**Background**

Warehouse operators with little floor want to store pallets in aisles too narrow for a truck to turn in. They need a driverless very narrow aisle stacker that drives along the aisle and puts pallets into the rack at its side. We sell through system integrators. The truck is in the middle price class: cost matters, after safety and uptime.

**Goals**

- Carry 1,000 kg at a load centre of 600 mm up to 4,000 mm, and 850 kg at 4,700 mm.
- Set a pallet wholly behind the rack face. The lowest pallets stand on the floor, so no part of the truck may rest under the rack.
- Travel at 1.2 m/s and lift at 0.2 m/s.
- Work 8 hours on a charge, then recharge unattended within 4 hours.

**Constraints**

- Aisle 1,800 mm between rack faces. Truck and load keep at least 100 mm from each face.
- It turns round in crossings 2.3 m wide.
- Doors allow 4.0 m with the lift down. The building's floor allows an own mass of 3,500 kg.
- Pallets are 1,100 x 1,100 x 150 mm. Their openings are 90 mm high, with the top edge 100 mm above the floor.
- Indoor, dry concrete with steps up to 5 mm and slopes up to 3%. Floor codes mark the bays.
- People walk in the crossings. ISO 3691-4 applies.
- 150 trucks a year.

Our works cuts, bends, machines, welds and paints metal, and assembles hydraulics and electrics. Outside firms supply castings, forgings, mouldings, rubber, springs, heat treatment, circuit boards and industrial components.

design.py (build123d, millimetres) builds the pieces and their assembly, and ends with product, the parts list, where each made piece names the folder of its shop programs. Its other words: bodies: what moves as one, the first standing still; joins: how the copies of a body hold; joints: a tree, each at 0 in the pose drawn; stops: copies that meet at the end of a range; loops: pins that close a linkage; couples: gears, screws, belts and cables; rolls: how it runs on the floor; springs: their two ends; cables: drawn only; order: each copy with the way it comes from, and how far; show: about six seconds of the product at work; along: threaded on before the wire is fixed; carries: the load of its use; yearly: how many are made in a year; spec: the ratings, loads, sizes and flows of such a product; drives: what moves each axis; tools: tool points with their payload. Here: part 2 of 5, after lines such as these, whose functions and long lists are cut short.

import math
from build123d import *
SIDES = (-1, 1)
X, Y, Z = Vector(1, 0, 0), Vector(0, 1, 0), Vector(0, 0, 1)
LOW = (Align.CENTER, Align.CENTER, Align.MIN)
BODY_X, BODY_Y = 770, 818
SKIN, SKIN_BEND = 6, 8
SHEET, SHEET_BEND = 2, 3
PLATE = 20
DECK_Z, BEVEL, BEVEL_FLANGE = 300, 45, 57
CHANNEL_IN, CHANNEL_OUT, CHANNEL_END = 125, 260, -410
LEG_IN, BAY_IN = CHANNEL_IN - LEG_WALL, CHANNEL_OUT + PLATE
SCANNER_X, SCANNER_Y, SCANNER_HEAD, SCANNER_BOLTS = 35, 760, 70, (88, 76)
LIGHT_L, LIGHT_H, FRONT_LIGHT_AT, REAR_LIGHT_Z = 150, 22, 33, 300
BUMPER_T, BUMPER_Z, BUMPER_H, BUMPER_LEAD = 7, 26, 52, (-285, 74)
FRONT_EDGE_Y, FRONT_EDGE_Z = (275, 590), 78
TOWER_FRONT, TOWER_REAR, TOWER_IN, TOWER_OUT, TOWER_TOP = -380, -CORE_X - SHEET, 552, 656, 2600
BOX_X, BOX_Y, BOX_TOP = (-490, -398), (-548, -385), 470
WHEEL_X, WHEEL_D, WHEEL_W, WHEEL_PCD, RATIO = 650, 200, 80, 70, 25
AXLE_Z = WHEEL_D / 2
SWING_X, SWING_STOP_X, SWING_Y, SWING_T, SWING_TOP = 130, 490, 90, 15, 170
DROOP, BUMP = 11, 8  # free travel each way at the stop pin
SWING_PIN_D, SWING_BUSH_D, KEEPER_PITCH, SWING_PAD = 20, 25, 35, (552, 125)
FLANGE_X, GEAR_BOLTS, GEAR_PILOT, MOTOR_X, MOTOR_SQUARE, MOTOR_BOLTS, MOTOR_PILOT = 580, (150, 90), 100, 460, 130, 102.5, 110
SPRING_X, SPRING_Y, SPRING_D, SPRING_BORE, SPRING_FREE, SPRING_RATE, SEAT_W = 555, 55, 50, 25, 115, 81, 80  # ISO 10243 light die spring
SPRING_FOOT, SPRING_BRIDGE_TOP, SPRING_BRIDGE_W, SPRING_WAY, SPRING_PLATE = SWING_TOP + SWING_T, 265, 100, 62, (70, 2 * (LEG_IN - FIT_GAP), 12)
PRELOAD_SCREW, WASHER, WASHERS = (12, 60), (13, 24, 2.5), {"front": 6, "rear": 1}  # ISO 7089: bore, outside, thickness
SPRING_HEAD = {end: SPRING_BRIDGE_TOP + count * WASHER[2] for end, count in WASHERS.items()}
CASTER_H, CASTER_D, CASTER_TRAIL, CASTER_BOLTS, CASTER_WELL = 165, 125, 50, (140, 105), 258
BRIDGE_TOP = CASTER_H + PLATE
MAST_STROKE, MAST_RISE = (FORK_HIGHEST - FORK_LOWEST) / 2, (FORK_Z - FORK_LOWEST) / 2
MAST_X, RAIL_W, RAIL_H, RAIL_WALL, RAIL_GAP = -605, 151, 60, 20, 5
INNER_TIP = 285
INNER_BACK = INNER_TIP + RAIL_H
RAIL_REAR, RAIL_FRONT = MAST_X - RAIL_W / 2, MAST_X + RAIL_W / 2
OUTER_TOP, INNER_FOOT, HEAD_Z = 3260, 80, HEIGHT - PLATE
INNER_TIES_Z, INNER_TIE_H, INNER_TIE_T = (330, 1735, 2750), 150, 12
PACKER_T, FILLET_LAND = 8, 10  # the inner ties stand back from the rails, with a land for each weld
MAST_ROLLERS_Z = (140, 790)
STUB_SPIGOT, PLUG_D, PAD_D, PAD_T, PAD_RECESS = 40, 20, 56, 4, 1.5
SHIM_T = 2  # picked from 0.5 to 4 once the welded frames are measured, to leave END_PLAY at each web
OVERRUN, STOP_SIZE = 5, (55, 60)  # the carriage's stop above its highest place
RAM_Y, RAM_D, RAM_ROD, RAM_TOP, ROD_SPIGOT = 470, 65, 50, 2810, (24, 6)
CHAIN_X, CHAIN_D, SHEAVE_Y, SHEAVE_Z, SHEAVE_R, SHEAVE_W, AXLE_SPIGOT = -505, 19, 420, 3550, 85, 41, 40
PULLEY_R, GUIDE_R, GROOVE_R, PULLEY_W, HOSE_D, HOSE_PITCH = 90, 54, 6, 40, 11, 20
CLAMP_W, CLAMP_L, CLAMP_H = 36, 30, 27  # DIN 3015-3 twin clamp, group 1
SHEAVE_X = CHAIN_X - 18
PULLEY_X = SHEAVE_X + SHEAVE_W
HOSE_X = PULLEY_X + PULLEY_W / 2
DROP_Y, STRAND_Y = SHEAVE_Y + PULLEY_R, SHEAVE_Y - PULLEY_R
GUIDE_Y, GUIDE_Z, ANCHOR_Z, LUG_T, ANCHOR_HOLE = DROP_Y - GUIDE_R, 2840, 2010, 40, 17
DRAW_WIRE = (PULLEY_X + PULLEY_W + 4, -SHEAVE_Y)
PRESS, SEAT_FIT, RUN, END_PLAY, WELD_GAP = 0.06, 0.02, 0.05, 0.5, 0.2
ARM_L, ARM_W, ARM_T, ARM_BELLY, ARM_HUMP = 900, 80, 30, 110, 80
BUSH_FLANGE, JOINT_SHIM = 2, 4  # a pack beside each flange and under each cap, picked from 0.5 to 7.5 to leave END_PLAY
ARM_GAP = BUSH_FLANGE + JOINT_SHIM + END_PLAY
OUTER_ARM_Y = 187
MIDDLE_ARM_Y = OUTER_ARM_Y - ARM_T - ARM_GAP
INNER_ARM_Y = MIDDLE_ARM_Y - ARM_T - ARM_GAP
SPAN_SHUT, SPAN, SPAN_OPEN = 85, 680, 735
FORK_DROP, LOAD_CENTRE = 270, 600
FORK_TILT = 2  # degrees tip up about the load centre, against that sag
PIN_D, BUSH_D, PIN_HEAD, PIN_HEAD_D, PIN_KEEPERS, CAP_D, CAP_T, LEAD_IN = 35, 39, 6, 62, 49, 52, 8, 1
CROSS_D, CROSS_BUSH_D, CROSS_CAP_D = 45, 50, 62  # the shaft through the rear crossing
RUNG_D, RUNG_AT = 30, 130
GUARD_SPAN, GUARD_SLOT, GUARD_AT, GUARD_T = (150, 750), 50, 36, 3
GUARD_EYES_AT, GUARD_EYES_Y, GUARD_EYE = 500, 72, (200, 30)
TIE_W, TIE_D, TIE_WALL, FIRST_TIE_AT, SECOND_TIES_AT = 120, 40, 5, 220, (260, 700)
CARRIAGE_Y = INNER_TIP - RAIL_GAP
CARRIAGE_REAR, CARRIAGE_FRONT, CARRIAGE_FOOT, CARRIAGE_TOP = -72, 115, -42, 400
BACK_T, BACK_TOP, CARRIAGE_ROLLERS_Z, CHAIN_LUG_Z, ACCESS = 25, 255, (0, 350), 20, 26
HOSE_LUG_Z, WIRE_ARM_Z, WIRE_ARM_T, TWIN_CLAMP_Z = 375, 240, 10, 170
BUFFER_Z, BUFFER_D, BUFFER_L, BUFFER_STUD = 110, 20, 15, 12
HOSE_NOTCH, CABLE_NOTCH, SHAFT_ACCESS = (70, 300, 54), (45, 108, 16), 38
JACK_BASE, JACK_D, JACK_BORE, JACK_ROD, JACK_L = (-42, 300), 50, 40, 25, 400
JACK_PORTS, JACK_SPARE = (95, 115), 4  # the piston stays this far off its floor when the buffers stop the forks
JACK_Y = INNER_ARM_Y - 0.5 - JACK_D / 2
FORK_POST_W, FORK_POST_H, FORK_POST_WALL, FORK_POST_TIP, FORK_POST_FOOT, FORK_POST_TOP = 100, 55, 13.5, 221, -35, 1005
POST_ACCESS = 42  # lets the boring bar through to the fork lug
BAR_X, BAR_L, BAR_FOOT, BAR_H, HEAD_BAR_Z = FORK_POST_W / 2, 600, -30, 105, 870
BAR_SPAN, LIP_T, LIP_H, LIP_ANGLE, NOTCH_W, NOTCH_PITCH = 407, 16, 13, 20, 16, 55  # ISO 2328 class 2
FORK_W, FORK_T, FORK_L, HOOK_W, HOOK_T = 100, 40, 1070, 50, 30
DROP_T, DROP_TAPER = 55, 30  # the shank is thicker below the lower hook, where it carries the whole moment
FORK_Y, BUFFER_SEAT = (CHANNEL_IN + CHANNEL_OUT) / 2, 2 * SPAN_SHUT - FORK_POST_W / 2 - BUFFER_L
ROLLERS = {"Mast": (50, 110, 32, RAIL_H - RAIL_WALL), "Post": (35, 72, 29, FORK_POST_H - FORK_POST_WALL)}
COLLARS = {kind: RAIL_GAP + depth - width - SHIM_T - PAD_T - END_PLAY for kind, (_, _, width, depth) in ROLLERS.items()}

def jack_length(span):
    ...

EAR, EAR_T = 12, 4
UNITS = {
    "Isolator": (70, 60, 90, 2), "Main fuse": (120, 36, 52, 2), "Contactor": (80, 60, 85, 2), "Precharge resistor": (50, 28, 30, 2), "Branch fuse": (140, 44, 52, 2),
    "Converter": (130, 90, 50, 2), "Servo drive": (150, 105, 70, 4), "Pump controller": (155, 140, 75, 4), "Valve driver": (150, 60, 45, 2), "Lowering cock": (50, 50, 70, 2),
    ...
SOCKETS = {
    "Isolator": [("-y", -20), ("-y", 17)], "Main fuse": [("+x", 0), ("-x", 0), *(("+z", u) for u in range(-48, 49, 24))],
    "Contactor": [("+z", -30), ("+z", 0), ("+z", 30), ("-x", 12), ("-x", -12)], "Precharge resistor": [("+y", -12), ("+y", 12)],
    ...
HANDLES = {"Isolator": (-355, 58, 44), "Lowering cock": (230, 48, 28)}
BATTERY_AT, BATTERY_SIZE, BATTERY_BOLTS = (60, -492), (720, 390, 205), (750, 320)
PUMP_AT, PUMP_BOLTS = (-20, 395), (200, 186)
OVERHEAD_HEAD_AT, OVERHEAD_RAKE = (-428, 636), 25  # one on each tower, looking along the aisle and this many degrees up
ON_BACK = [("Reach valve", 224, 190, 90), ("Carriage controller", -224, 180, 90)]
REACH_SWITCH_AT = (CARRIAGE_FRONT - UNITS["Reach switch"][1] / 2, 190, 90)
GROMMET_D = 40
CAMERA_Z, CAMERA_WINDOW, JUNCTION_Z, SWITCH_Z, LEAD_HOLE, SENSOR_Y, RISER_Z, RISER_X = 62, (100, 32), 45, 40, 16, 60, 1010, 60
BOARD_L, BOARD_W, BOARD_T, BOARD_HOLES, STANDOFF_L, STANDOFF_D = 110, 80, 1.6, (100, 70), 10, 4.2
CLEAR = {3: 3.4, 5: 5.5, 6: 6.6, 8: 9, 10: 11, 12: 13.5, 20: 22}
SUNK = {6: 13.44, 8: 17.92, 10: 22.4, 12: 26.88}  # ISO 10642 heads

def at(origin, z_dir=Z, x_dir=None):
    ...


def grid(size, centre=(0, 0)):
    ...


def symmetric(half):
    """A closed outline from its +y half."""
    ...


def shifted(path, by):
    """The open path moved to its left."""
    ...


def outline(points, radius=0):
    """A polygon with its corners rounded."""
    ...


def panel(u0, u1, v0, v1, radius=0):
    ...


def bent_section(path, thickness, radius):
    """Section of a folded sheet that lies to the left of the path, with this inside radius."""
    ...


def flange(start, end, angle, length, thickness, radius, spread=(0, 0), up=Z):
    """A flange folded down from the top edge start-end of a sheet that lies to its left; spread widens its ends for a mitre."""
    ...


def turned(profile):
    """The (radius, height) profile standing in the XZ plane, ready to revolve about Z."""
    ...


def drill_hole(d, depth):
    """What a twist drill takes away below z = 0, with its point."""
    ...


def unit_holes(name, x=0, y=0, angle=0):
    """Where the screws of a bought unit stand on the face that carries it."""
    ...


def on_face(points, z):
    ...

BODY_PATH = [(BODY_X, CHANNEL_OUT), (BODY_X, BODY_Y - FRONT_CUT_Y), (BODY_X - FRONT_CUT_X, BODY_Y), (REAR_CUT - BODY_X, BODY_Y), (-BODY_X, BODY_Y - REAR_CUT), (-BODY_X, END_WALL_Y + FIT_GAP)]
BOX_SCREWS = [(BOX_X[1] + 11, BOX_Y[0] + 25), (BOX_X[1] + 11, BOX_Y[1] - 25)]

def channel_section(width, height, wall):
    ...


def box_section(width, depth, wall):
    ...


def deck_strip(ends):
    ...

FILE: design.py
def make_encoder_cover():
    """Foot, front and top in one strip, with a wing toward the carriage."""
    (back, front), (y0, y1) = BOX_X, BOX_Y
    corner = SHEET + SHEET_BEND
    with BuildPart() as cover:
        section = bent_section([(TOWER_FRONT, DECK_Z + SHEET), (front, DECK_Z + SHEET), (front, BOX_TOP), (back, BOX_TOP)], SHEET, SHEET_BEND)
        extrude(Plane.XZ.offset(-y0) * section, y0 - y1 + corner)
        add(flange((front, y1 - corner, DECK_Z + 8), (front, y1 - corner, BOX_TOP - 8), 90, front - back - corner, SHEET, SHEET_BEND, up=X))
        with Locations(*on_face(BOX_SCREWS, DECK_Z + SHEET)):
            Hole(CLEAR[5] / 2, SHEET)
        with Locations((HOSE_X, -DROP_Y, BOX_TOP)):
            Hole(GROMMET_D / 2, SHEET)
        with Locations((*DRAW_WIRE, BOX_TOP)):
            Hole(6, SHEET)
    return cover.part


def make_board_carrier():
    with BuildPart() as plate:
        extrude(panel(-82, 82, -88, 88, 4), SHEET)
        with Locations(*unit_holes("Computer")):
            Hole(CLEAR[5] / 2)
        with Locations(*grid(BOARD_HOLES)):
            Hole(STANDOFF_D / 2)
    return plate.part


def make_stop_board():
    """Two force-guided relays, one for each channel of the stop loop."""
    with BuildPart() as board:
        extrude(panel(-BOARD_L / 2, BOARD_L / 2, -BOARD_W / 2, BOARD_W / 2), BOARD_T)
        with Locations(*grid(BOARD_HOLES)):
            Hole(1.6)
    return board.part


# ================================================================ wheel suspension

def make_swing_side():
    """A pin in its slot stops it both ways; a wear plug near the wheel passes the driving force to the leg wall."""
    with BuildPart() as plate:
        extrude(outline([(SWING_X - 30, AXLE_Z - 30), (SWING_STOP_X - 100, 40), (FLANGE_X + PLATE, 40), (FLANGE_X + PLATE, SWING_TOP), (SWING_STOP_X - 100, SWING_TOP), (SWING_X - 30, AXLE_Z + 30)], 4), SWING_T)
        with Locations((SWING_X, AXLE_Z)):
            Hole(SWING_BUSH_D / 2)
        with Locations(SWING_PAD):
            Hole(PLUG_D / 2)
        extrude(panel(SWING_STOP_X - 16, SWING_STOP_X + 16, AXLE_Z - SWING_PIN_D / 2 - BUMP, AXLE_Z + SWING_PIN_D / 2 + DROOP, 8), SWING_T, mode=Mode.SUBTRACT)
    return plate.part


def make_swing_flange():
    with BuildPart() as plate:
        extrude(panel(-SWING_Y, SWING_Y, -MOTOR_SQUARE / 2, SWING_TOP - AXLE_Z), PLATE)
        Hole(GEAR_PILOT / 2 + 0.2)
        with Locations(*grid(GEAR_BOLTS)):
            Hole(5)
    return plate.part


def make_spring_seat():
    with BuildPart() as plate:
        Box(SEAT_W, 2 * SWING_Y + SWING_T, SWING_T, align=LOW)
        with GridLocations(0, 2 * SPRING_Y, 1, 2):
            Hole(SWING_PIN_D / 2)
    return plate.part


def make_spring_plate():
    """Bears on both springs of a drive; the leg's walls keep it from turning. With its screw out, the swing pins are free of spring force."""
    length, width, thickness = SPRING_PLATE
    with BuildPart() as plate:
        extrude(panel(-length / 2, length / 2, -width / 2, width / 2, 4), thickness)
        with Locations((0, 0, thickness)):
            CounterSinkHole(CLEAR[PRELOAD_SCREW[0]] / 2, SUNK[PRELOAD_SCREW[0]] / 2, thickness, 90)
    return plate.part


# ================================================================ turned pieces: each is a list of (diameter, length) along z

def stepped(steps, edge=0.5):
    """The outside of a turned piece as (radius, z) points, with its outer edges broken and a lead-in at each fit."""
    points, z = [], 0
    sizes = [0, *(d for d, _ in steps), 0]
    for before, (d, length), after in zip(sizes, steps, sizes[2:]):
        r = d / 2
        points += [(r - edge, z), (r, z + edge)] if d - before > 3 * edge else [(r, z)]
        z += length
        points += [(r, z - edge), (r - edge, z)] if d - after > 3 * edge else [(r, z - 2 * (d > after))]
    return points


def turned_piece(steps, bore=0, hole=None):
    """A turned piece with a through bore, or a blind hole (diameter, depth) in its upper end."""
    points = stepped(steps)
    length = points[-1][1]
    inside = [(bore / 2 + 0.5, length), (bore / 2, length - 0.5), (bore / 2, 0.5), (bore / 2 + 0.5, 0)] if bore else [(0, length), (0, 0)]
    with BuildPart() as piece:
        revolve(turned(points + inside), Axis.Z)
        if hole:
            with Locations((0, 0, length)):
                Hole(hole[0] / 2, hole[1])
    return piece.part


CAP_THREAD = (10, 22)
PIVOT_PIN = [(PIN_HEAD_D, PIN_HEAD), (PIN_D - RUN, 2 * ARM_T + ARM_GAP + END_PLAY + JOINT_SHIM)]
CYLINDER_PIN = [(50, PIN_HEAD), (PIN_D - RUN, JACK_D + ARM_T + 2 * END_PLAY + JOINT_SHIM)]
SWING_PIN = [(50, 5), (SWING_PIN_D - RUN, CHANNEL_IN - SWING_Y)]
SWING_BUSH = [(34, LEG_IN - SWING_Y - SWING_T - END_PLAY), (SWING_BUSH_D + PRESS, SWING_T)]
SWING_BUSH_BORE = SWING_PIN_D + 0.1  # pressing it in closes it by half of the 0.1
SPRING_GUIDE = [(SPRING_BORE - 1, 65), (SWING_PIN_D - WELD_GAP, SWING_T - 3)]
# A roller's seat ends short of its race, so that the thrust pad clamps the race.
SEATS = {kind: (bore + SEAT_FIT, width - END_PLAY) for kind, (bore, _, width, _) in ROLLERS.items()}
MAST_STUB = [(STUB_SPIGOT - WELD_GAP, 15), (ROLLERS["Mast"][0] + 12, COLLARS["Mast"]), SEATS["Mast"]]
PAD_SOCKET, PAD_THREAD = (PLUG_D, 14), (8, 34)
THRUST_PAD = [(PAD_D, PAD_T), (PLUG_D - RUN, 12)]
WEAR_PLUG = [(PAD_D, PAD_T), (PLUG_D + 0.1, 10)]
SHEAVE_AXLE = [(AXLE_SPIGOT, PLATE), (50, SHEAVE_X - RAIL_FRONT), (PIN_D + SEAT_FIT, SHEAVE_W), (PIN_D - 0.3, PULLEY_W + 0.5)]
GUIDE_AXLE = [(AXLE_SPIGOT, PLATE), (50, PULLEY_X - RAIL_FRONT), (PIN_D - 0.3, PULLEY_W + 0.5)]
PIN_CAP, CROSS_CAP = [(CAP_D, CAP_T)], [(CROSS_CAP_D, CAP_T)]
HOSE_PULLEY, GUIDE_PULLEY = ([(2 * (r + GROOVE_R), PULLEY_W)] for r in (PULLEY_R, GUIDE_R))


def make_pivot_pin():
    """A slip fit, kept from turning and from working out by two screws through its head."""
    with BuildPart() as pin:
        add(turned_piece(PIVOT_PIN, hole=CAP_THREAD))
        with GridLocations(PIN_KEEPERS, 0, 2, 1):
            Hole(CLEAR[6] / 2)
    return pin.part


def make_cylinder_pin():
    return turned_piece(CYLINDER_PIN, hole=CAP_THREAD)


def make_swing_pin():
    """A slip fit, kept by two screws through its head."""
    with BuildPart() as pin:
        add(turned_piece(SWING_PIN))
        with GridLocations(KEEPER_PITCH, 0, 2, 1):
            Hole(CLEAR[6] / 2)
    return pin.part


def make_swing_bush():
    return turned_piece(SWING_BUSH, SWING_BUSH_BORE)


def make_spring_guide():
    return turned_piece(SPRING_GUIDE)


def make_mast_stub():
    """Fillet-welded round its collar, and plug-welded flush from behind."""
    with BuildPart() as stub:
        add(turned_piece(MAST_STUB, hole=PAD_SOCKET))
        with Locations((0, 0, sum(length for _, length in MAST_STUB))):
            Hole(PAD_THREAD[0] / 2, PAD_THREAD[1])
    return stub.part


def make_thrust_pad():
    """Glides on the channel's web; its screw's head lies below the wearing face."""
    with BuildPart() as pad:
        add(turned_piece(THRUST_PAD))
        with Locations(at((0, 0, 0), -Z)):
            CounterSinkHole(CLEAR[8] / 2, SUNK[8] / 2 + PAD_RECESS, counter_sink_angle=90)
    return pad.part


def make_pad_shim():
    with BuildPart() as shim:
        Cylinder(PAD_D / 2, SHIM_T, align=LOW)
        Hole(PLUG_D / 2 + 0.25)
    return shim.part


def make_wear_plug():
    return turned_piece(WEAR_PLUG)


def make_sheave_axle():
    return turned_piece(SHEAVE_AXLE, hole=CAP_THREAD)


def make_guide_axle():
    return turned_piece(GUIDE_AXLE, hole=CAP_THREAD)


def end_cap(steps):
    with BuildPart() as cap:
        add(turned_piece(steps))
        with Locations((0, 0, CAP_T)):
            CounterSinkHole(CLEAR[10] / 2, SUNK[10] / 2, CAP_T, 90)
    return cap.part


def make_pin_cap():
    return end_cap(PIN_CAP)


def make_crossing_cap():
    return end_cap(CROSS_CAP)


def twin_pulley(steps):
    with BuildPart() as pulley:
        add(turned_piece(steps, PIN_D))
        with BuildSketch(Plane.XZ):
            with Locations(*((steps[0][0] / 2, (PULLEY_W + s * HOSE_PITCH) / 2) for s in SIDES)):
                SlotCenterToCenter(2 * GROOVE_R, 2 * GROOVE_R)
        revolve(axis=Axis.Z, mode=Mode.SUBTRACT)
    return pulley.part


def make_hose_pulley():
    """Hoses and mast cable bend round it at eight times their diameter."""
    return twin_pulley(HOSE_PULLEY)


def make_guide_pulley():
    """The hoses only pass it."""
    return twin_pulley(GUIDE_PULLEY)


# ================================================================ inner mast

def make_inner_rail():
    with BuildPart() as rail:
        extrude(channel_section(RAIL_W, RAIL_H, RAIL_WALL), HEAD_Z - INNER_FOOT)
        with Locations(*(at((0, 0, z - INNER_FOOT), -Y) for z in MAST_ROLLERS_Z)):
            Hole(STUB_SPIGOT / 2, RAIL_WALL)
    return rail.part


def make_inner_tie():
    end = INNER_BACK - 2 * FILLET_LAND
    with BuildPart() as tie:
        extrude(panel(-end, end, 0, INNER_TIE_H), INNER_TIE_T)
    return tie.part


def make_tie_packer():
    """Between an inner tie and the rail's rear flange: the loaded carriage passes clear of the tie.."""
    with BuildPart() as packer:
        extrude(panel(INNER_TIP, INNER_BACK - FILLET_LAND, -FILLET_LAND, INNER_TIE_H + FILLET_LAND), PACKER_T)
    return packer.part


def make_mast_head():
    """Stands on the inner rails and takes the push of the rams; it is open over the scissor and its rollers. A tongue over each sheave and pulley keeps chain and hoses on."""
    rear, edge, web, tongue = RAIL_REAR - 75, RAM_Y + 40, INNER_BACK - RAIL_WALL + 3, PULLEY_X + PULLEY_W
    half = [(RAIL_REAR - 20, INNER_TIP - 40), (RAIL_REAR + RAIL_WALL - 3, INNER_TIP), (RAIL_REAR + RAIL_WALL - 3, web), (RAIL_FRONT - RAIL_WALL + 3, web), (RAIL_FRONT - RAIL_WALL + 3, INNER_TIP),
            (RAIL_FRONT, INNER_TIP), (RAIL_FRONT, SHEAVE_Y - 50), (tongue, SHEAVE_Y - 50), (tongue, SHEAVE_Y + 50), (RAIL_FRONT, edge), (MAST_X - 40, edge), (rear, INNER_BACK)]
    with BuildPart() as head:
        extrude(outline(symmetric(half), 6), PLATE)
        with Locations(*((MAST_X, side * RAM_Y, PLATE) for side in SIDES)):
            CounterSinkHole(CLEAR[10] / 2, SUNK[10] / 2, PLATE, 90)
        with Locations(*(at((MAST_X, side * RAM_Y, 0), -Z) for side in SIDES)):
            add(drill_hole(ROD_SPIGOT[0], ROD_SPIGOT[1] + 1), mode=Mode.SUBTRACT)
    return head.part


def make_carriage_stop():
    """On the front of an inner rail, over the carriage's side plate: the scissor's rollers cannot run out of the mast.."""
    with BuildPart() as block:
        extrude(panel(CARRIAGE_Y - PLATE, CARRIAGE_Y - PLATE + STOP_SIZE[0], 0, STOP_SIZE[1]), PLATE)
    return block.part


def make_sheave_bracket():
    edge = RAM_Y + 25
    with BuildPart() as bracket:
        extrude(outline([(INNER_BACK, SHEAVE_Z - 170), (edge, SHEAVE_Z - 10), (edge, HEAD_Z), (INNER_BACK, HEAD_Z)]), PLATE)
        with Locations((SHEAVE_Y, SHEAVE_Z)):
            Hole(AXLE_SPIGOT / 2 + WELD_GAP)
    return bracket.part


# ================================================================ lift carriage, measured from the scissor's fixed pivot

def pivot_bore(d):
    """A bore through an arm's thickness, with a lead-in at both faces."""
    r = d / 2
    return lathed([(0, 0), (r + LEAD_IN, 0), (r, LEAD_IN), (r, ARM_T - LEAD_IN), (r + LEAD_IN, ARM_T), (0, ARM_T)])


def make_carriage_side():
    """Notched at the back for the cylinder pin's screw, and at the front for the pipes and a buffer. The rib is bored through the lower stub's hole."""
    with BuildPart() as plate:
        extrude(panel(CARRIAGE_REAR, CARRIAGE_FRONT, CARRIAGE_FOOT, CARRIAGE_TOP, 5), PLATE)
        with Locations(*((0, z) for z in CARRIAGE_ROLLERS_Z)):
            Hole(STUB_SPIGOT / 2)
        extrude(panel(CARRIAGE_REAR - 20, JACK_BASE[0] + SHAFT_ACCESS / 2, JACK_BASE[1] - SHAFT_ACCESS / 2, JACK_BASE[1] + SHAFT_ACCESS / 2, 15), PLATE, mode=Mode.SUBTRACT)
        extrude(panel(HOSE_NOTCH[0], CARRIAGE_FRONT + 20, HOSE_NOTCH[1] - HOSE_NOTCH[2] / 2, HOSE_NOTCH[1] + HOSE_NOTCH[2] / 2, 15), PLATE, mode=Mode.SUBTRACT)
        extrude(panel(BUFFER_SEAT, CARRIAGE_FRONT + 20, BUFFER_Z - BUFFER_D, BUFFER_Z + BUFFER_D, 5), PLATE, mode=Mode.SUBTRACT)
        with Locations(at((BUFFER_SEAT, BUFFER_Z, PLATE / 2), X)):
            Hole(3, BUFFER_STUD + 2)
        with Locations(*unit_holes("Reach switch", *REACH_SWITCH_AT)):
            Hole(2.5)
    return plate.part


def make_carriage_back():
    with BuildPart() as plate:
        extrude(panel(PLATE - CARRIAGE_Y, CARRIAGE_Y - PLATE, CARRIAGE_FOOT + 5, BACK_TOP), BACK_T)
        with Locations(*(hole for unit in ON_BACK for hole in unit_holes(*unit))):
            Hole(2.5)
        with Locations((0, TWIN_CLAMP_Z, BACK_T)):
            Hole(3, 12)
    return plate.part


def make_carriage_rib():
    """Holds the fixed pivot below and a reach cylinder's pin above."""
    back, (x, z), boss = CARRIAGE_REAR + BACK_T, JACK_BASE, ARM_W / 2 - 3
    with BuildPart() as rib:
        with BuildSketch():
            with BuildLine():
                Polyline((CARRIAGE_REAR, z), (CARRIAGE_REAR, BACK_TOP + 8), (back, BACK_TOP + 8), (back, -boss), (0, -boss))
                RadiusArc((0, -boss), (boss, 0), -boss)
                Polyline((boss, 0), (boss, 20), (2 * x - CARRIAGE_REAR, 130), (2 * x - CARRIAGE_REAR, z))
                ThreePointArc((2 * x - CARRIAGE_REAR, z), (x, z + x - CARRIAGE_REAR), (CARRIAGE_REAR, z))
            make_face()
        extrude(amount=ARM_T, dir=Z)
        extrude(panel(back - 20, back + CABLE_NOTCH[2], *CABLE_NOTCH[:2], 6), ARM_T, mode=Mode.SUBTRACT)
        for spot in ((0, 0), JACK_BASE):
            add(pivot_bore(PIN_D).moved(Pos(*spot)), mode=Mode.SUBTRACT)
        with GridLocations(0, PIN_KEEPERS, 1, 2):
            Hole(3)
    return rib.part


def make_chain_lug():
    with BuildPart() as lug:
        extrude(panel(RAIL_FRONT + 5, MAST_X + CARRIAGE_FRONT + 3, CARRIAGE_Y, SHEAVE_Y - SHEAVE_R + 24), LUG_T)
        with Locations((CHAIN_X, SHEAVE_Y - SHEAVE_R)):
            Hole(ANCHOR_HOLE / 2)
    return lug.part


def make_hose_lug():
    """Carries the clamp at the moving end of the hoses, clear of the chain."""
    edge, seat, front = MAST_X + CARRIAGE_FRONT, STRAND_Y - CLAMP_H / 2, HOSE_X + CLAMP_W / 2
    with BuildPart() as lug:
        extrude(outline([(edge - 32, CARRIAGE_Y), (edge - 2, CARRIAGE_Y), (front, seat - 20), (front, seat), (edge - 32, seat)]), PLATE)
        with Locations(at((HOSE_X, seat, PLATE / 2), Y)):
            Hole(3, 12)
    return lug.part


def make_wire_arm():
    """Reaches out past the near chain."""
    edge, (x, y) = MAST_X + CARRIAGE_FRONT, DRAW_WIRE
    with BuildPart() as arm:
        extrude(outline([(edge - 22, -CARRIAGE_Y), (edge, -CARRIAGE_Y), (x + 14, y + 10), (x + 14, y - 14), (x - 14, y - 14)]), WIRE_ARM_T)
        with Locations(DRAW_WIRE):
            Hole(3)
    return arm.part


# ================================================================ scissor

def scissor_arm(bores, keepers=(), belly=None, boss=ARM_W):
    """An arm along x with three bores, and threads for the pin's screws at those in keepers. Belly widens its outline, boss its first end."""
    spots = [(x, 0) for x in (0, ARM_L / 2, ARM_L)]
    with BuildPart() as arm:
        with BuildSketch():
            with Locations(spots[1]):
                SlotCenterToCenter(ARM_L, ARM_W)
            if belly:
                add(belly)
            if boss > ARM_W:
                Circle(boss / 2)
        extrude(amount=ARM_T)
        for spot, d in zip(spots, bores):
            add(pivot_bore(d).moved(Pos(*spot)), mode=Mode.SUBTRACT)
        for i in keepers:
            with Locations(spots[i]), GridLocations(PIN_KEEPERS, 0, 2, 1):
                Hole(3)
    return arm.part


def make_outer_arm():
    half = [(ARM_L, ARM_W / 2), (ARM_L / 2 + 100, ARM_BELLY / 2), (ARM_L / 2 - 100, ARM_BELLY / 2), (0, ARM_W / 2)]
    return scissor_arm((ROLLERS["Mast"][0], CROSS_BUSH_D, PIN_D), [2], outline(symmetric(half)), ARM_BELLY - 10)


def make_rear_middle_arm():
    """Deepened behind the crossing only: folded, the front middle arm lies close before it."""
    with BuildSketch() as belly:
        add(outline([(ARM_L / 2 + x, y) for x, y in ((-240, 0), (-40, ARM_HUMP), (40, ARM_HUMP), (440, 0))]))
        fillet(vertices().group_by(Axis.Y)[-1], 150)
    return scissor_arm((BUSH_D, CROSS_D, BUSH_D), belly=belly.sketch)


def make_middle_arm():
    return scissor_arm((BUSH_D, BUSH_D, ROLLERS["Post"][0]))


def make_inner_arm():
    return scissor_arm((PIN_D,) * 3, [1, 2])


FRONT_AXLE_Y = FORK_POST_TIP - RAIL_GAP
TOP_SHAFT_Y, CROSS_SHAFT_Y = (y + ARM_T + END_PLAY + JOINT_SHIM for y in (MIDDLE_ARM_Y, OUTER_ARM_Y))
# Each roller axle is one bar through both arms: their inner face, and the face of the rollers' races.
AXLES = {"Mast": (OUTER_ARM_Y, CARRIAGE_Y + COLLARS["Mast"]), "Post": (MIDDLE_ARM_Y, FRONT_AXLE_Y + COLLARS["Post"])}
# Diameter and wall of the tube between the arms, and of the spacers outside them.
AXLE_TUBES, AXLE_SPACERS = {"Mast": (60, 4), "Post": (45, 3)}, {"Mast": (60.3, 5), "Post": (42.4, 3.6)}
EYE_TUBE = (42, 3)
SHAFT_FIT = 0.04  # f7 on the four long shafts, which are ground from the next bar size


def shaft_profile(d, half):
    return [(r, z - half) for r, z in stepped([(d, 2 * half)], 0.4)]


def ground_shaft(d, half, thread, socket=None):
    """A ground bar about its middle, with a thread and perhaps a socket (diameter, depth) in each end."""
    with BuildPart() as shaft:
        revolve(turned([*shaft_profile(d, half), (0, half), (0, -half)]), Axis.Z)
        with Locations(*(at((0, 0, s * half), Z * s) for s in SIDES)):
            Hole(thread[0] / 2, thread[1])
            if socket:
                add(drill_hole(*socket), mode=Mode.SUBTRACT)
    return shaft.part


def axle_size(kind):
    """Diameter and half length."""
    return ROLLERS[kind][0] - SHAFT_FIT, AXLES[kind][1] + SEATS[kind][1]


def make_rear_axle():
    """Heat-treated bar, slid through the arms; the pads' screws clamp races, spacers and arms on it. No weld lies between a roller and its arm."""
    return ground_shaft(*axle_size("Mast"), PAD_THREAD, PAD_SOCKET)


def make_front_axle():
    return ground_shaft(*axle_size("Post"), PAD_THREAD, PAD_SOCKET)


def make_top_shaft():
    return ground_shaft(PIN_D - SHAFT_FIT, TOP_SHAFT_Y, CAP_THREAD)


def make_crossing_shaft():
    return ground_shaft(CROSS_D - SHAFT_FIT, CROSS_SHAFT_Y, CAP_THREAD)


def sawn_tube(size, length):
    with BuildPart() as tube:
        Cylinder(size[0] / 2, length)
        Hole(size[0] / 2 - size[1])
    return tube.part

def axle_spacer(kind):
    """Sawn to suit the width of the welded frame."""
    inside, race = AXLES[kind]
    return sawn_tube(AXLE_SPACERS[kind], race - inside - ARM_T)


def make_rear_axle_tube():
    return sawn_tube(AXLE_TUBES["Mast"], 2 * OUTER_ARM_Y)


def make_front_axle_tube():
    return sawn_tube(AXLE_TUBES["Post"], 2 * MIDDLE_ARM_Y)


def make_rear_axle_spacer():
    return axle_spacer("Mast")


def make_front_axle_spacer():
    return axle_spacer("Post")


def make_eye_spacer():
    """Sawn to suit the width of the welded frame."""
    return sawn_tube(EYE_TUBE, 2 * JACK_Y - JACK_D - 2 * END_PLAY)


def make_rung():
    with BuildPart() as rung:
        Cylinder(RUNG_D / 2, 2 * MIDDLE_ARM_Y)
    return rung.part


def make_first_tie():
    with BuildPart() as tie:
        extrude(box_section(TIE_W, TIE_D, TIE_WALL), MIDDLE_ARM_Y, both=True)
        with Locations(*(at((x, -TIE_D / 2, -SENSOR_Y), -Y) for x, _ in unit_holes("Reach sensor"))):
            Hole(2.5, TIE_WALL)
        with Locations(at((0, -TIE_D / 2, 0), -Y)):
            Hole(2.5, TIE_WALL)
    return tie.part


def make_second_tie():
    with BuildPart() as tie:
        extrude(box_section(TIE_W, TIE_D, TIE_WALL), INNER_ARM_Y, both=True)
        with Locations(at((0, -TIE_D / 2, 0), -Y)):
            Hole(2.5, TIE_WALL)
    return tie.part


def make_arm_guard():
    """Plates the front inner arms over the cable; its clips are reached through the slot."""
    with BuildPart() as guard:
        extrude(panel(*GUARD_SPAN, -INNER_ARM_Y, INNER_ARM_Y), GUARD_T)
        extrude(panel(GUARD_SPAN[0] + 25, GUARD_SPAN[1] - 25, -GUARD_SLOT / 2, GUARD_SLOT / 2, 12), GUARD_T, mode=Mode.SUBTRACT)
        with BuildSketch(), Locations(*((GUARD_EYES_AT, side * GUARD_EYES_Y) for side in SIDES)):
            SlotOverall(*GUARD_EYE)
        extrude(amount=GUARD_T, mode=Mode.SUBTRACT)
    return guard.part


# ================================================================ fork carriage, measured from its own pivot

LIP_SLOPE = math.tan(math.radians(LIP_ANGLE))


def make_fork_post():
    """The posts also stop the forks' hooks from sliding off the ends of the bars."""
    with BuildPart() as post:
        extrude(channel_section(FORK_POST_W, FORK_POST_H, FORK_POST_WALL), FORK_POST_TOP - FORK_POST_FOOT)
        with Locations(at((0, 0, -FORK_POST_FOOT), -Y)):
            Hole(POST_ACCESS / 2, FORK_POST_WALL)
    return post.part


def fork_bar(edge, way):
    """A bar with the ISO 2328 lip along this edge: its back is bevelled inward, the given way."""
    with BuildPart() as plate:
        extrude(panel(-BAR_L / 2, BAR_L / 2, 0, BAR_H, 4), PLATE)
        bevel = outline([(edge, 0), (edge, PLATE - LIP_T), (edge + way * (PLATE - LIP_T) / LIP_SLOPE, 0)])
        extrude(Plane.YZ * bevel, BAR_L / 2, both=True, mode=Mode.SUBTRACT)
    return plate.part


def make_lower_fork_bar():
    """The forks are hooked on through the notch in its middle; the camera looks through the window above it."""
    with BuildPart() as plate:
        add(fork_bar(0, 1))
        extrude(panel(-HOOK_W / 2 - 7, HOOK_W / 2 + 7, -20, 2 * LIP_H + 4, 6), PLATE, mode=Mode.SUBTRACT)
        with BuildSketch(), Locations((0, CAMERA_Z)):
            RectangleRounded(*CAMERA_WINDOW, 8)
        extrude(amount=PLATE, mode=Mode.SUBTRACT)
        with Locations(*unit_holes("Fork camera", 0, CAMERA_Z)):
            Hole(2.5)
    return plate.part


def make_upper_fork_bar():
    """Each fork's screw goes down through its latch hole into one of the notches."""
    with BuildPart() as plate:
        add(fork_bar(BAR_H, -1))
        with BuildSketch(), Locations((0, BAR_H)), GridLocations(NOTCH_PITCH, 0, round(2 * FORK_Y / NOTCH_PITCH) + 1, 1):
            RectangleRounded(NOTCH_W, 2 * LIP_H, 2)
        extrude(amount=PLATE, mode=Mode.SUBTRACT)
        with Locations(*unit_holes("Fork junction", 0, JUNCTION_Z)):
            Hole(2.5)
        with Locations(*(at((side * FORK_Y, BAR_H - LIP_H, PLATE / 2), Y) for side in SIDES)):
            Hole(5, 20)
    return plate.part


def make_head_bar():
    half = FORK_POST_TIP + FORK_POST_H - 8
    with BuildPart() as plate:
        extrude(panel(-half, half, 0, 50, 4), PLATE)
    return plate.part


def make_fork_lug():
    """Cut back below, where the lower hooks slide past."""
    r, foot = ARM_W / 2 - 2, BAR_FOOT + LIP_H + 4
    with BuildPart() as lug:
        with BuildSketch():
            with BuildLine():
                Polyline((math.sqrt(r ** 2 - foot ** 2), foot), (BAR_X, foot), (BAR_X, BAR_FOOT + BAR_H - 8), (0, r))
                ThreePointArc((0, r), (-r, 0), (math.sqrt(r ** 2 - foot ** 2), foot))
            make_face()
        extrude(amount=ARM_T, dir=Z)
        add(pivot_bore(BUSH_D), mode=Mode.SUBTRACT)
    return lug.part


# ================================================================ standard screws and nuts

CAP_HEADS = {3: (5.5, 2.5), 5: (8.5, 4), 6: (10, 5), 8: (13, 6), 10: (16, 8), 12: (18, 10)}
DOMED_HEADS = {5: (9.5, 2.75, 3), 6: (10.5, 3.3, 4)}
SUNK_KEYS = {6: 4, 8: 5, 10: 6, 12: 8}


def socket_screw(head, d, length, key, depth):
    with BuildPart() as screw:
        revolve(turned([(0, head[0][1]), *head, (d / 2, 0.6 - length), (d / 2 - 0.6, -length), (0, -length)]), Axis.Z)
        with BuildSketch(Plane.XY.offset(head[0][1])):
            RegularPolygon(key / 2, 6, major_radius=False)
        extrude(amount=-depth, mode=Mode.SUBTRACT)
    return screw.part


def cap_screw(d, length):
    across, key = CAP_HEADS[d]
    return socket_screw([(across / 2 - 0.1 * d, d), (across / 2, 0.9 * d), (across / 2, 0), (d / 2, 0)], d, length, key, 0.55 * d)


def button_screw(d, length):
    across, high, key = DOMED_HEADS[d]
    return socket_screw([(0.42 * d, high), (0.42 * across, 0.5 * high), (across / 2, 0.15 * high), (across / 2, 0), (d / 2, 0)], d, length, key, 0.6 * high)


def sunk_screw(d, length):
    return socket_screw([(SUNK[d] / 2, 0), (d / 2, (d - SUNK[d]) / 2)], d, length, SUNK_KEYS[d], 0.44 * d)


def nut(d, across, height):
    with BuildPart() as piece:
        with BuildSketch():
            RegularPolygon(across / 2, 6, major_radius=False)
            Circle(d / 2, mode=Mode.SUBTRACT)
        extrude(amount=height)
    return piece.part


def ring(bore, outside, z0, z1):
    with BuildPart() as piece:
        revolve(turned([(bore / 2, z0), (outside / 2, z0), (outside / 2, z1), (bore / 2, z1)]), Axis.Z)
    return piece.part


def lathed(profile):
    with BuildPart() as piece:
        revolve(turned(profile), Axis.Z)
    return piece.part


# ================================================================ bought running gear; the drive's z runs along its axle, outward

GEAR_FLANGE_X, HUB_X, WHEEL_WEB = FLANGE_X - 14, WHEEL_X - 30, 16


def make_reducer_case():
    with BuildPart() as case:
        revolve(turned([(20, MOTOR_X + 5), (MOTOR_PILOT / 2, MOTOR_X + 5), (MOTOR_PILOT / 2, MOTOR_X), (60, MOTOR_X), (60, FLANGE_X), (GEAR_PILOT / 2, FLANGE_X), (GEAR_PILOT / 2, FLANGE_X + PLATE + 4), (35.2, FLANGE_X + PLATE + 4),
                        (35.2, MOTOR_X + 50), (20, MOTOR_X + 50)]), Axis.Z)
        for x, width in ((MOTOR_X, MOTOR_SQUARE), (GEAR_FLANGE_X, 2 * SWING_Y - 6)):
            with BuildSketch(Plane.XY.offset(x)):
                RectangleRounded(width, MOTOR_SQUARE, 8)
                Circle(58, mode=Mode.SUBTRACT)
            extrude(amount=14)
        with Locations(*on_face(grid(GEAR_BOLTS), FLANGE_X)):
            Hole(CLEAR[10] / 2, 14)
        with Locations(*on_face(grid((MOTOR_BOLTS,) * 2), MOTOR_X + 14)):
            Hole(4, 14)
    return case.part


def make_reducer_output():
    with BuildPart() as shaft:
        revolve(turned([(0, MOTOR_X + 50.5), (35, MOTOR_X + 50.5), (35, FLANGE_X + PLATE + 4.5), (45, FLANGE_X + PLATE + 4.5), (45, HUB_X), (20, HUB_X), (20, HUB_X + 7), (19, HUB_X + 8), (0, HUB_X + 8)]), Axis.Z)
        with Locations((0, 0, HUB_X)), PolarLocations(WHEEL_PCD / 2, 6):
            Hole(5, 15.5)
    return shaft.part


def make_reducer_input():
    """A hollow shaft with a DIN 6885 keyway."""
    with BuildPart() as hub:
        revolve(turned([(11, MOTOR_X + 2), (19.8, MOTOR_X + 2), (19.8, MOTOR_X + 50), (0, MOTOR_X + 50), (0, MOTOR_X + 40), (11, MOTOR_X + 40)]), Axis.Z)
        extrude(Plane.XY.offset(MOTOR_X) * panel(0, 13.8, -3, 3), 40, mode=Mode.SUBTRACT)
    return hub.part


MOTOR_BACK, BRAKE_BACK, MOTOR_PLUG_X, MOTOR_PLUG_Z = 250, 170, 330, 88


def make_motor_case():
    """Stator housing on a 130 flange with pilot 110 and bolt circle 145, then brake and encoder under a round cap."""
    with BuildPart() as case:
        with BuildSketch(Plane.XY.offset(MOTOR_BACK)):
            Rectangle(MOTOR_SQUARE, MOTOR_SQUARE - 2)
            chamfer(vertices(), 42)
        extrude(amount=MOTOR_X - MOTOR_BACK)
        extrude(Plane.XY.offset(MOTOR_X - 14) * panel(-MOTOR_SQUARE / 2, MOTOR_SQUARE / 2, -MOTOR_SQUARE / 2, MOTOR_SQUARE / 2, 8), 14)
        add(ring(50, MOTOR_PILOT - RUN, MOTOR_X, MOTOR_X + 4))
        revolve(turned([(0, BRAKE_BACK), (42, BRAKE_BACK), (45, BRAKE_BACK + 30), (55, BRAKE_BACK + 30), (55, MOTOR_BACK), (0, MOTOR_BACK)]), Axis.Z)
        with Locations((0, MOTOR_PLUG_Z - 15, MOTOR_PLUG_X)):
            Box(70, 30, 50)
        revolve(turned([(0, BRAKE_BACK + 10), (11.2, BRAKE_BACK + 10), (11.2, MOTOR_BACK + 25), (35.5, MOTOR_BACK + 25), (35.5, MOTOR_X - 30), (11.2, MOTOR_X - 30), (11.2, MOTOR_X), (0, MOTOR_X)]),
                Axis.Z, mode=Mode.SUBTRACT)
        with Locations(*on_face(grid((MOTOR_BOLTS,) * 2), MOTOR_X)):
            Hole(CLEAR[8] / 2, 14)
    return case.part


def make_motor_rotor():
    """Its shaft end is 22 with a 6 x 6 key."""
    with BuildPart() as rotor:
        revolve(turned([(0, BRAKE_BACK + 10.5), (11, BRAKE_BACK + 10.5), (11, MOTOR_BACK + 25.5), (35, MOTOR_BACK + 25.5), (35, MOTOR_X - 30.5), (11, MOTOR_X - 30.5), (11, MOTOR_X + 40),
                        (0, MOTOR_X + 40)]), Axis.Z)
        extrude(Plane.XY.offset(MOTOR_X + 5) * panel(0, 13.5, -3, 3), 32)
    return rotor.part


def make_drive_wheel():
    r, inside, outside = WHEEL_D / 2, WHEEL_X - WHEEL_W / 2, WHEEL_X + WHEEL_W / 2
    with BuildPart() as wheel:
        revolve(turned([(20.03, HUB_X), (70, HUB_X), (74, inside), (r - 4, inside), (r, inside + 4), (r, outside - 4), (r - 4, outside), (74, outside), (68, HUB_X + WHEEL_WEB), (20.03, HUB_X + WHEEL_WEB)]), Axis.Z)
        with Locations((0, 0, HUB_X + WHEEL_WEB)), PolarLocations(WHEEL_PCD / 2, 6):
            Hole(CLEAR[10] / 2, WHEEL_WEB)
    return wheel.part


def wheel_spring(end):
    return ring(SPRING_BORE, SPRING_D, 0, SPRING_HEAD[end] - SPRING_FOOT)


def make_caster_plate():
    with BuildPart() as plate:
        extrude(Plane.XY.offset(CASTER_H - 10) * panel(-87.5, 87.5, -70, 70, 12), 10)
        add(ring(60.4, 110, CASTER_H - 20, CASTER_H - 10))
        with Locations((0, 0, CASTER_H - 10)):
            Cylinder(30.2, 12, mode=Mode.SUBTRACT)
        with Locations(*grid(CASTER_BOLTS)):
            Hole(CLEAR[12] / 2, CASTER_H)
    return plate.part


CASTER_TREAD = (12.5, 54)


def make_caster_fork():
    top = CASTER_H - 20.2
    with BuildPart() as fork:
        revolve(turned([(0, top - 14), (56, top - 14), (56, top), (30, top), (30, CASTER_H - 4.2), (0, CASTER_H - 4.2)]), Axis.Z)
        extrude(Plane.YZ * outline([(-45, top - 5), (45, top - 5), (28 - CASTER_TRAIL, CASTER_D / 2 - 28), (-28 - CASTER_TRAIL, CASTER_D / 2 - 28)], 4), 12, both=True)
        with Locations(at((0, -CASTER_TRAIL, CASTER_D / 2), X)):
            Cylinder(12.5, 2 * CASTER_TREAD[1] - 8)
            with Locations((0, 0, CASTER_TREAD[1] - 2), (0, 0, 2 - CASTER_TREAD[1])):
                Cylinder(16, 4)
    return fork.part


def make_caster_wheel():
    """One of a caster's two crowned wheels, which turn each by itself."""
    r, (inside, outside) = CASTER_D / 2, CASTER_TREAD
    with BuildPart() as wheel:
        with BuildSketch(Plane.XZ):
            with BuildLine():
                Polyline((r - 2, outside), (46, outside), (44, outside - 4.2), (12.55, outside - 4.2), (12.55, inside), (r - 2, inside))
                ThreePointArc((r - 2, inside), (r, (inside + outside) / 2), (r - 2, outside))
            make_face()
        revolve(axis=Axis.Z)
    return wheel.part


# ================================================================ bought lift parts

RAM_FLOOR, PISTON_L, RAM_BORE = BRIDGE_TOP + 30, 30, 55


ARM_BUSH = [(47, BUSH_FLANGE), (BUSH_D, 24)]  # ISO 3547 flanged bush


def make_arm_bush():
    return turned_piece(ARM_BUSH, PIN_D)


def make_crossing_bush():
    return turned_piece([(CROSS_BUSH_D, ARM_T)], CROSS_D)


def shim_pack(d):
    return ring(d + 0.1, d + 10, 0, JOINT_SHIM)


def make_reach_buffer():
    return lathed([(0, -BUFFER_STUD), (3, -BUFFER_STUD), (3, 0), (BUFFER_D / 2, 0), (BUFFER_D / 2, BUFFER_L - 1), (BUFFER_D / 2 - 1, BUFFER_L), (0, BUFFER_L)])


def roller_race(kind):
    bore, _, width, _ = ROLLERS[kind]
    r = bore / 2
    return lathed([(r, 0), (r + 7, 0), (r + 7, 8), (r + 9, 8), (r + 9, width - 8), (r + 7, width - 8), (r + 7, width), (r, width)])


def roller(kind):
    bore, outside, width, _ = ROLLERS[kind]
    r, lip, track = outside / 2, bore / 2 + 7.05, bore / 2 + 9.05
    return lathed([(lip, 1), (r - 1.5, 1), (r, 2.5), (r, width - 2.5), (r - 1.5, width - 1), (lip, width - 1), (lip, width - 7.9), (track, width - 7.9), (track, 7.9), (lip, 7.9)])


def make_sheave_race():
    return lathed([(PIN_D / 2, 0), (25, 0), (25, 10), (30, 10), (30, 26), (25, 26), (25, SHEAVE_W), (PIN_D / 2, SHEAVE_W)])


def make_chain_sheave():
    tread, rim = SHEAVE_R - 10, SHEAVE_R + 8
    return lathed([(25.05, 0.5), (rim, 0.5), (rim, 3.5), (tread, 4.5), (tread, 31.5), (rim, 32.5), (rim, 35.5), (25.05, 35.5), (25.05, 26.1), (30.05, 26.1), (30.05, 9.9), (25.05, 9.9)])


ANCHOR_STUD, ANCHOR_HEAD, ANCHOR_UNDER, ANCHOR_NUT = 100, 44, 24, 14.8


def make_chain_anchor():
    with BuildPart() as anchor:
        Cylinder(8, ANCHOR_STUD, align=LOW)
        with Locations((0, 0, ANCHOR_STUD)):
            Box(28, 22, ANCHOR_HEAD, align=LOW)
        fillet(anchor.edges().filter_by(Axis.X).group_by(Axis.Z)[-1], 8)
    return anchor.part


def make_lift_barrel():
    """A single-acting ram; its piston stops on the floor and under the gland."""
    gland = RAM_FLOOR + PISTON_L + MAST_STROKE
    with BuildPart() as barrel:
        revolve(turned([(0, BRIDGE_TOP), (RAM_D / 2 - 1, BRIDGE_TOP), (RAM_D / 2, BRIDGE_TOP + 1), (RAM_D / 2, RAM_TOP - 3), (RAM_D / 2 - 3, RAM_TOP), (RAM_ROD / 2 + 0.05, RAM_TOP),
                        (RAM_ROD / 2 + 0.05, gland), (RAM_BORE / 2, gland), (RAM_BORE / 2, RAM_FLOOR), (0, RAM_FLOOR)]), Axis.Z)
        with Locations(at((0, 0, BRIDGE_TOP), -Z)):
            Hole(5, 20)
    return barrel.part


def make_lift_rod():
    """Its spigot stands in a socket under the mast head."""
    r, top = ROD_SPIGOT[0] / 2 - 0.1, HEAD_Z + ROD_SPIGOT[1]
    with BuildPart() as rod:
        revolve(turned([(0, RAM_FLOOR), (RAM_BORE / 2 - 0.05, RAM_FLOOR), (RAM_BORE / 2 - 0.05, RAM_FLOOR + PISTON_L), (RAM_ROD / 2, RAM_FLOOR + PISTON_L), (RAM_ROD / 2, HEAD_Z),
                        (r, HEAD_Z), (r, top - 1), (r - 1, top), (0, top)]), Axis.Z)
        with Locations((0, 0, top)):
            Hole(5, 25)
    return rod.part


JACK_FLOOR, JACK_EYE = 120, 26


def cylinder_eye():
    with BuildPart() as eye:
        Cylinder(JACK_EYE, JACK_D, rotation=(90, 0, 0))
        Cylinder(PIN_D / 2, JACK_D, rotation=(90, 0, 0), mode=Mode.SUBTRACT)
    return eye.part


def make_reach_barrel():
    """Both ports lie by the eye; a pipe on its back leads to the rod side."""
    gland = JACK_FLOOR + JACK_SPARE + PISTON_L + jack_length(SPAN_OPEN) - jack_length(SPAN_SHUT)
    with BuildPart() as barrel:
        revolve(turned([(0, 19), (16, 19), (JACK_D / 2, 45), (JACK_D / 2, JACK_L - 3), (JACK_D / 2 - 3, JACK_L), (JACK_ROD / 2 + 0.05, JACK_L), (JACK_ROD / 2 + 0.05, gland),
                        (JACK_BORE / 2, gland), (JACK_BORE / 2, JACK_FLOOR), (0, JACK_FLOOR)]), Axis.Z)
        add(cylinder_eye())
        with Locations((-JACK_D / 2 - 3, 0, JACK_PORTS[1])):
            Cylinder(4, gland - JACK_PORTS[1], align=LOW)
    return barrel.part


def make_reach_rod():
    piston = JACK_FLOOR + JACK_SPARE - jack_length(SPAN_SHUT)
    with BuildPart() as rod:
        revolve(turned([(0, piston), (JACK_BORE / 2 - 0.05, piston), (JACK_BORE / 2 - 0.05, piston + PISTON_L), (JACK_ROD / 2, piston + PISTON_L), (JACK_ROD / 2, -19), (0, -19)]), Axis.Z)
        add(cylinder_eye())
    return rod.part


FORK_BACK, BAR_TOP = BAR_X + PLATE, BAR_FOOT + BAR_SPAN
FORK_FACE, TIP_TAPER, TIP_SENSOR_L, GROOVE = FORK_BACK + FORK_T, 70, 40, 8
FORK_TIP, TIP_SENSOR_X = FORK_FACE + FORK_L, FORK_FACE + FORK_L - TIP_TAPER - TIP_SENSOR_L


def on_blade(x, below=0):
    """The point (x, z) that lies this far below the blade's top."""
    return x, (x - FORK_FACE - LOAD_CENTRE) * math.tan(math.radians(FORK_TILT)) - FORK_DROP - below


LOAD_SWITCH_AT = (FORK_BACK + FORK_T / 2, on_blade(FORK_FACE)[1] + SWITCH_Z, 90)
LEAD_WAY = [on_blade(FORK_TIP, GROOVE), on_blade(FORK_BACK + FORK_T / 2, GROOVE), (FORK_BACK + FORK_T / 2, 170), (FORK_BACK - 10, 170)]


def make_fork():
    """A forged fork whose shank drops below the bars, so that the blade goes down into the deck's channel. A groove in one side takes the tip sensor and its lead."""
    top, heel, throat = BAR_TOP + HOOK_T, on_blade(FORK_FACE - DROP_T, FORK_T), FORK_BACK - LIP_T - END_PLAY
    neck = BAR_FOOT - 1 - PLATE
    with BuildPart() as fork:
        with BuildSketch(Plane.XZ):
            Polygon(heel, on_blade(FORK_TIP - 500, FORK_T), on_blade(FORK_TIP, 12), on_blade(FORK_TIP), on_blade(FORK_FACE), (FORK_FACE, top), (FORK_BACK, top),
                    (FORK_BACK, neck), (heel[0], neck - DROP_TAPER), align=None)
            for corner, radius in ((heel, 45), (on_blade(FORK_FACE), 15), ((FORK_FACE, top), 15)):
                fillet(vertices().sort_by_distance((*corner, 0))[0], radius)
        extrude(amount=FORK_W / 2, both=True)
        for side in SIDES:
            extrude(outline([(FORK_TIP - TIP_TAPER, side * FORK_W / 2), (FORK_TIP, side * FORK_W / 2), (FORK_TIP, side * FORK_W / 4)]), heel[1], mode=Mode.SUBTRACT)
        extrude(Plane.XZ.offset(-FORK_W / 2) * bent_section(shifted(LEAD_WAY, -GROOVE / 2), GROOVE, 13), GROOVE, dir=-Y, mode=Mode.SUBTRACT)
        # ISO 2328 class 2 hooks
        for z, way, thick in ((BAR_TOP, 1, HOOK_T), (BAR_FOOT - 1, -1, PLATE)):
            back, tip = z + way * thick, z - way * LIP_H
            hook = [(FORK_BACK, z), (FORK_BACK, back), (BAR_X - 12, back), (BAR_X - 12, tip), (throat - LIP_H * LIP_SLOPE, tip), (throat, z)]
            extrude(Plane.XZ * outline(hook), HOOK_W / 2, both=True)
        with Locations((BAR_X + PLATE / 2, 0, top)):
            Hole(CLEAR[10] / 2, HOOK_T)
        with Locations(*(at((x, -FORK_W / 2, z), -Y) for x, z in unit_holes("Load switch", *LOAD_SWITCH_AT))):
            Hole(2.5, 10)
    return fork.part


def make_tip_sensor():
    with BuildPart() as sensor:
        Box(TIP_SENSOR_L, GROOVE - 0.2, GROOVE - 0.2, align=(Align.MIN, Align.CENTER, Align.MIN))
        with Locations(at((TIP_SENSOR_L, 0, GROOVE / 2), X)):
            Hole(2.5, 1)
    return sensor.part


PUMP_AXIS, MANIFOLD, TANK = 92, (70, 170, 70, 160), (305, 224, 198)
# On the manifold: the coils for lift, lower, reach out, reach in and the reach relief, and the port for the lift's pressure sensor, behind the check valve.
*COILS, SENSOR_PORT = [(sum(MANIFOLD[:2]) / 2 + x, y) for y in (-42, 0, 42) for x in (22, -22)]
COIL_H, SENSOR_THREAD = 30, (14, 11)  # ISO 6149 port, M14 x 1.5


def make_power_unit():
    """Motor, valve manifold and tank in line on a foot plate."""
    with BuildPart() as unit:
        extrude(panel(-120, MANIFOLD[1] + 20, -105, 105, 8), 8)
        with Locations((sum(MANIFOLD[:2]) / 2, 0, 0)):
            Box(MANIFOLD[1] - MANIFOLD[0], 2 * MANIFOLD[2], MANIFOLD[3], align=LOW)
        barrel = outline([(MANIFOLD[0] - x, r) for x, r in ((260, 0), (260, 55), (230, 75), (20, 75), (20, 60), (0, 60), (0, 0))])
        revolve(Plane.XY.offset(PUMP_AXIS) * barrel, Axis((0, 0, PUMP_AXIS), X))
        extrude(panel(MANIFOLD[1], MANIFOLD[1] + TANK[0], -TANK[1] / 2, TANK[1] / 2, 12), TANK[2])
        with Locations((MANIFOLD[1] + TANK[0] - 50, -60, TANK[2])):
            Cylinder(20, 16, align=LOW)
        with Locations(*on_face(COILS, MANIFOLD[3])):
            Cylinder(18, COIL_H, align=LOW)
        with Locations((*SENSOR_PORT, MANIFOLD[3])):
            Hole(SENSOR_THREAD[0] / 2, SENSOR_THREAD[1] + 3)
        with Locations(*on_face(grid(PUMP_BOLTS), 8)):
            Hole(CLEAR[10] / 2, 8)
    return unit.part


def make_lift_pressure_sensor():
    """Weighs the load."""
    r, length = SENSOR_THREAD[0] / 2, SENSOR_THREAD[1]
    with BuildPart() as sensor:
        revolve(turned([(0, -length), (r - 1, -length), (r, 1 - length), (r, 0), (10, 0), (10, COIL_H - 8), (6, COIL_H - 8), (6, COIL_H), (0, COIL_H)]), Axis.Z)
        with BuildSketch():
            RegularPolygon(11, 6, major_radius=False)
        extrude(amount=8)
    return sensor.part


# ================================================================ bought electrics

BATTERY_PLUG, BATTERY_DATA = (-BATTERY_SIZE[0] / 2 - 15, 121, 144), (-BATTERY_SIZE[0] / 2 - 5, -130, 180)


def make_battery():
    """With two lifting pockets, the socket of its plug, and one for the key switch and CAN."""
    length, width, height = BATTERY_SIZE
    with BuildPart() as pack:
        Box(length, width, height, align=LOW)
        fillet(pack.edges().filter_by(Axis.Z), 8)
        Box(length + 60, width - 40, 8, align=LOW)
        with Locations(BATTERY_PLUG):
            Box(30, 56, 26)
        with Locations(BATTERY_DATA):
            Box(10, 20, 30)
        with Locations((0, 0, height)), GridLocations(length - 160, 0, 2, 1):
            Box(50, 140, 50, mode=Mode.SUBTRACT)
        with Locations(*on_face(grid(BATTERY_BOLTS), 8)):
            Hole(CLEAR[10] / 2, 8)
    return pack.part


def socket_on(name, index):
    """A unit's socket, looking outward."""
    length, width, height, _ = UNITS[name]
    face, u = SOCKETS[name][index]
    way = int(face[0] + "1")
    middle = min(height / 2 + 2, 28)
    return {"x": at((way * length / 2, u, middle), X * way), "y": at((u, way * width / 2, middle), Y * way), "z": at((u, 0, height * (way > 0)), Z * way)}[face[1]]


def unit(name, fins=0, lenses=(), turret=0, looks=1):
    """A housing on a foot with screw ears: cooling slots, windows in its face or (looks -1) its foot, a round head on a low base, or a handle on its side."""
    length, width, height, _ = UNITS[name]
    with BuildPart() as case:
        Box(length, width, height - turret, align=LOW)
        fillet(case.edges().filter_by(Axis.Z), 4)
        extrude(panel(-length / 2 - EAR, length / 2 + EAR, 4 - width / 2, width / 2 - 4, 3), EAR_T)
        if turret:
            revolve(turned([(0, 0), (width / 2 - 2, 0), (width / 2 - 2, height - 12), (width / 2 - 12, height), (0, height)]), Axis.Z)
        for side in SIDES * bool(fins):
            with Locations((0, side * (width / 4 + 8), height)), GridLocations(0, 7, 1, fins):
                Box(length, 3, 24, mode=Mode.SUBTRACT)
        for x, d in lenses:
            with Locations(at((x, 0, height * (looks > 0)), Z * looks)):
                Hole(d / 2, 2)
        if name in HANDLES:
            _, z, d = HANDLES[name]
            with Locations(at((0, width / 2, z), Y)):
                Cylinder(d / 2, 6, align=LOW)
                Box(d - 4, 8, 10 + SKIN, align=LOW)
        with Locations(*(socket_on(name, i) for i in range(len(SOCKETS[name])))):
            Hole(min(7, max(height / 2 - 4, 2)), 3)
        with Locations(*on_face(unit_holes(name), EAR_T)):
            Hole(CLEAR[5] / 2, EAR_T)
    return case.part


def make_overhead_head():
    """Its raked face has a window for the light and one for the camera."""
    length, width, height, _ = UNITS["Overhead head"]
    rake = math.radians(OVERHEAD_RAKE)
    face = at((0, width / 2, EAR_T), (0, math.cos(rake), math.sin(rake))) * Pos(0, -height / 2)
    with BuildPart() as head:
        add(unit("Overhead head"))
        with Locations(face):
            Box(length, height, width, align=LOW, mode=Mode.SUBTRACT)
            with GridLocations(length / 2 - 4, 0, 2, 1):
                Hole(8, 2)
    return head.part


SCANNER_BODY = (106, 96, 50)


def make_safety_scanner():
    with BuildPart() as scanner:
        Box(*SCANNER_BODY, align=(Align.CENTER, Align.CENTER, Align.MAX))
        fillet(scanner.edges().filter_by(Axis.Z), 4)
        revolve(turned([(0, 0), (SCANNER_HEAD / 2 - 8, 0), (SCANNER_HEAD / 2 - 8, 6), (SCANNER_HEAD / 2, 38), (SCANNER_HEAD / 2, 44), (0, 44)]), Axis.Z)
        with Locations(*grid(SCANNER_BOLTS)):
            Hole(2.5, 10)
    return scanner.part


def make_corner_light():
    """The lens stands in the cover's window; the body is bonded behind it."""
    with BuildPart() as light:
        extrude(panel(-LIGHT_L / 2 - 12, LIGHT_L / 2 + 12, -LIGHT_H / 2 - 7, LIGHT_H / 2 + 7, 4), -14)
        extrude(panel(-LIGHT_L / 2, LIGHT_L / 2, -LIGHT_H / 2, LIGHT_H / 2, 6), SKIN + 1)
    return light.part


BUTTON_D, BUTTON_BACK = 22, 30


def make_stop_button():
    return lathed([(0, -BUTTON_BACK), (BUTTON_D / 2, -BUTTON_BACK), (BUTTON_D / 2, 0), (15, 0), (15, 7), (10, 8), (10, 12), (19, 13), (19, 18), (14, 22), (0, 23)])


def make_push_button():
    return lathed([(0, -BUTTON_BACK), (BUTTON_D / 2, -BUTTON_BACK), (BUTTON_D / 2, 0), (14, 0), (14, 4), (12, 6), (10, 6), (10, 5), (0, 5)])


def make_key_switch():
    with BuildPart() as switch:
        add(make_push_button())
        with Locations((0, 0, 5)):
            Box(9, 2, 20, mode=Mode.SUBTRACT)
    return switch.part


def make_release_socket():
    """With its dust cap on."""
    return lathed([(0, -BUTTON_BACK), (BUTTON_D / 2, -BUTTON_BACK), (BUTTON_D / 2, 0), (15, 0), (15, 3), (13, 3), (13, 11), (11, 13), (0, 13)])


def make_front_edge():
    return deck_strip(FRONT_EDGE_Y)


def make_safety_edge():
    path = shifted([(BODY_PATH[1][0] - 3.2, BODY_PATH[1][1] + 3.8), *BODY_PATH[2:3], (BODY_PATH[3][0] + 6, BODY_Y)], -BUMPER_T)
    with BuildPart() as edge:
        extrude(bent_section(path, BUMPER_T, SKIN + SKIN_BEND), BUMPER_H / 2, both=True)
    return edge.part
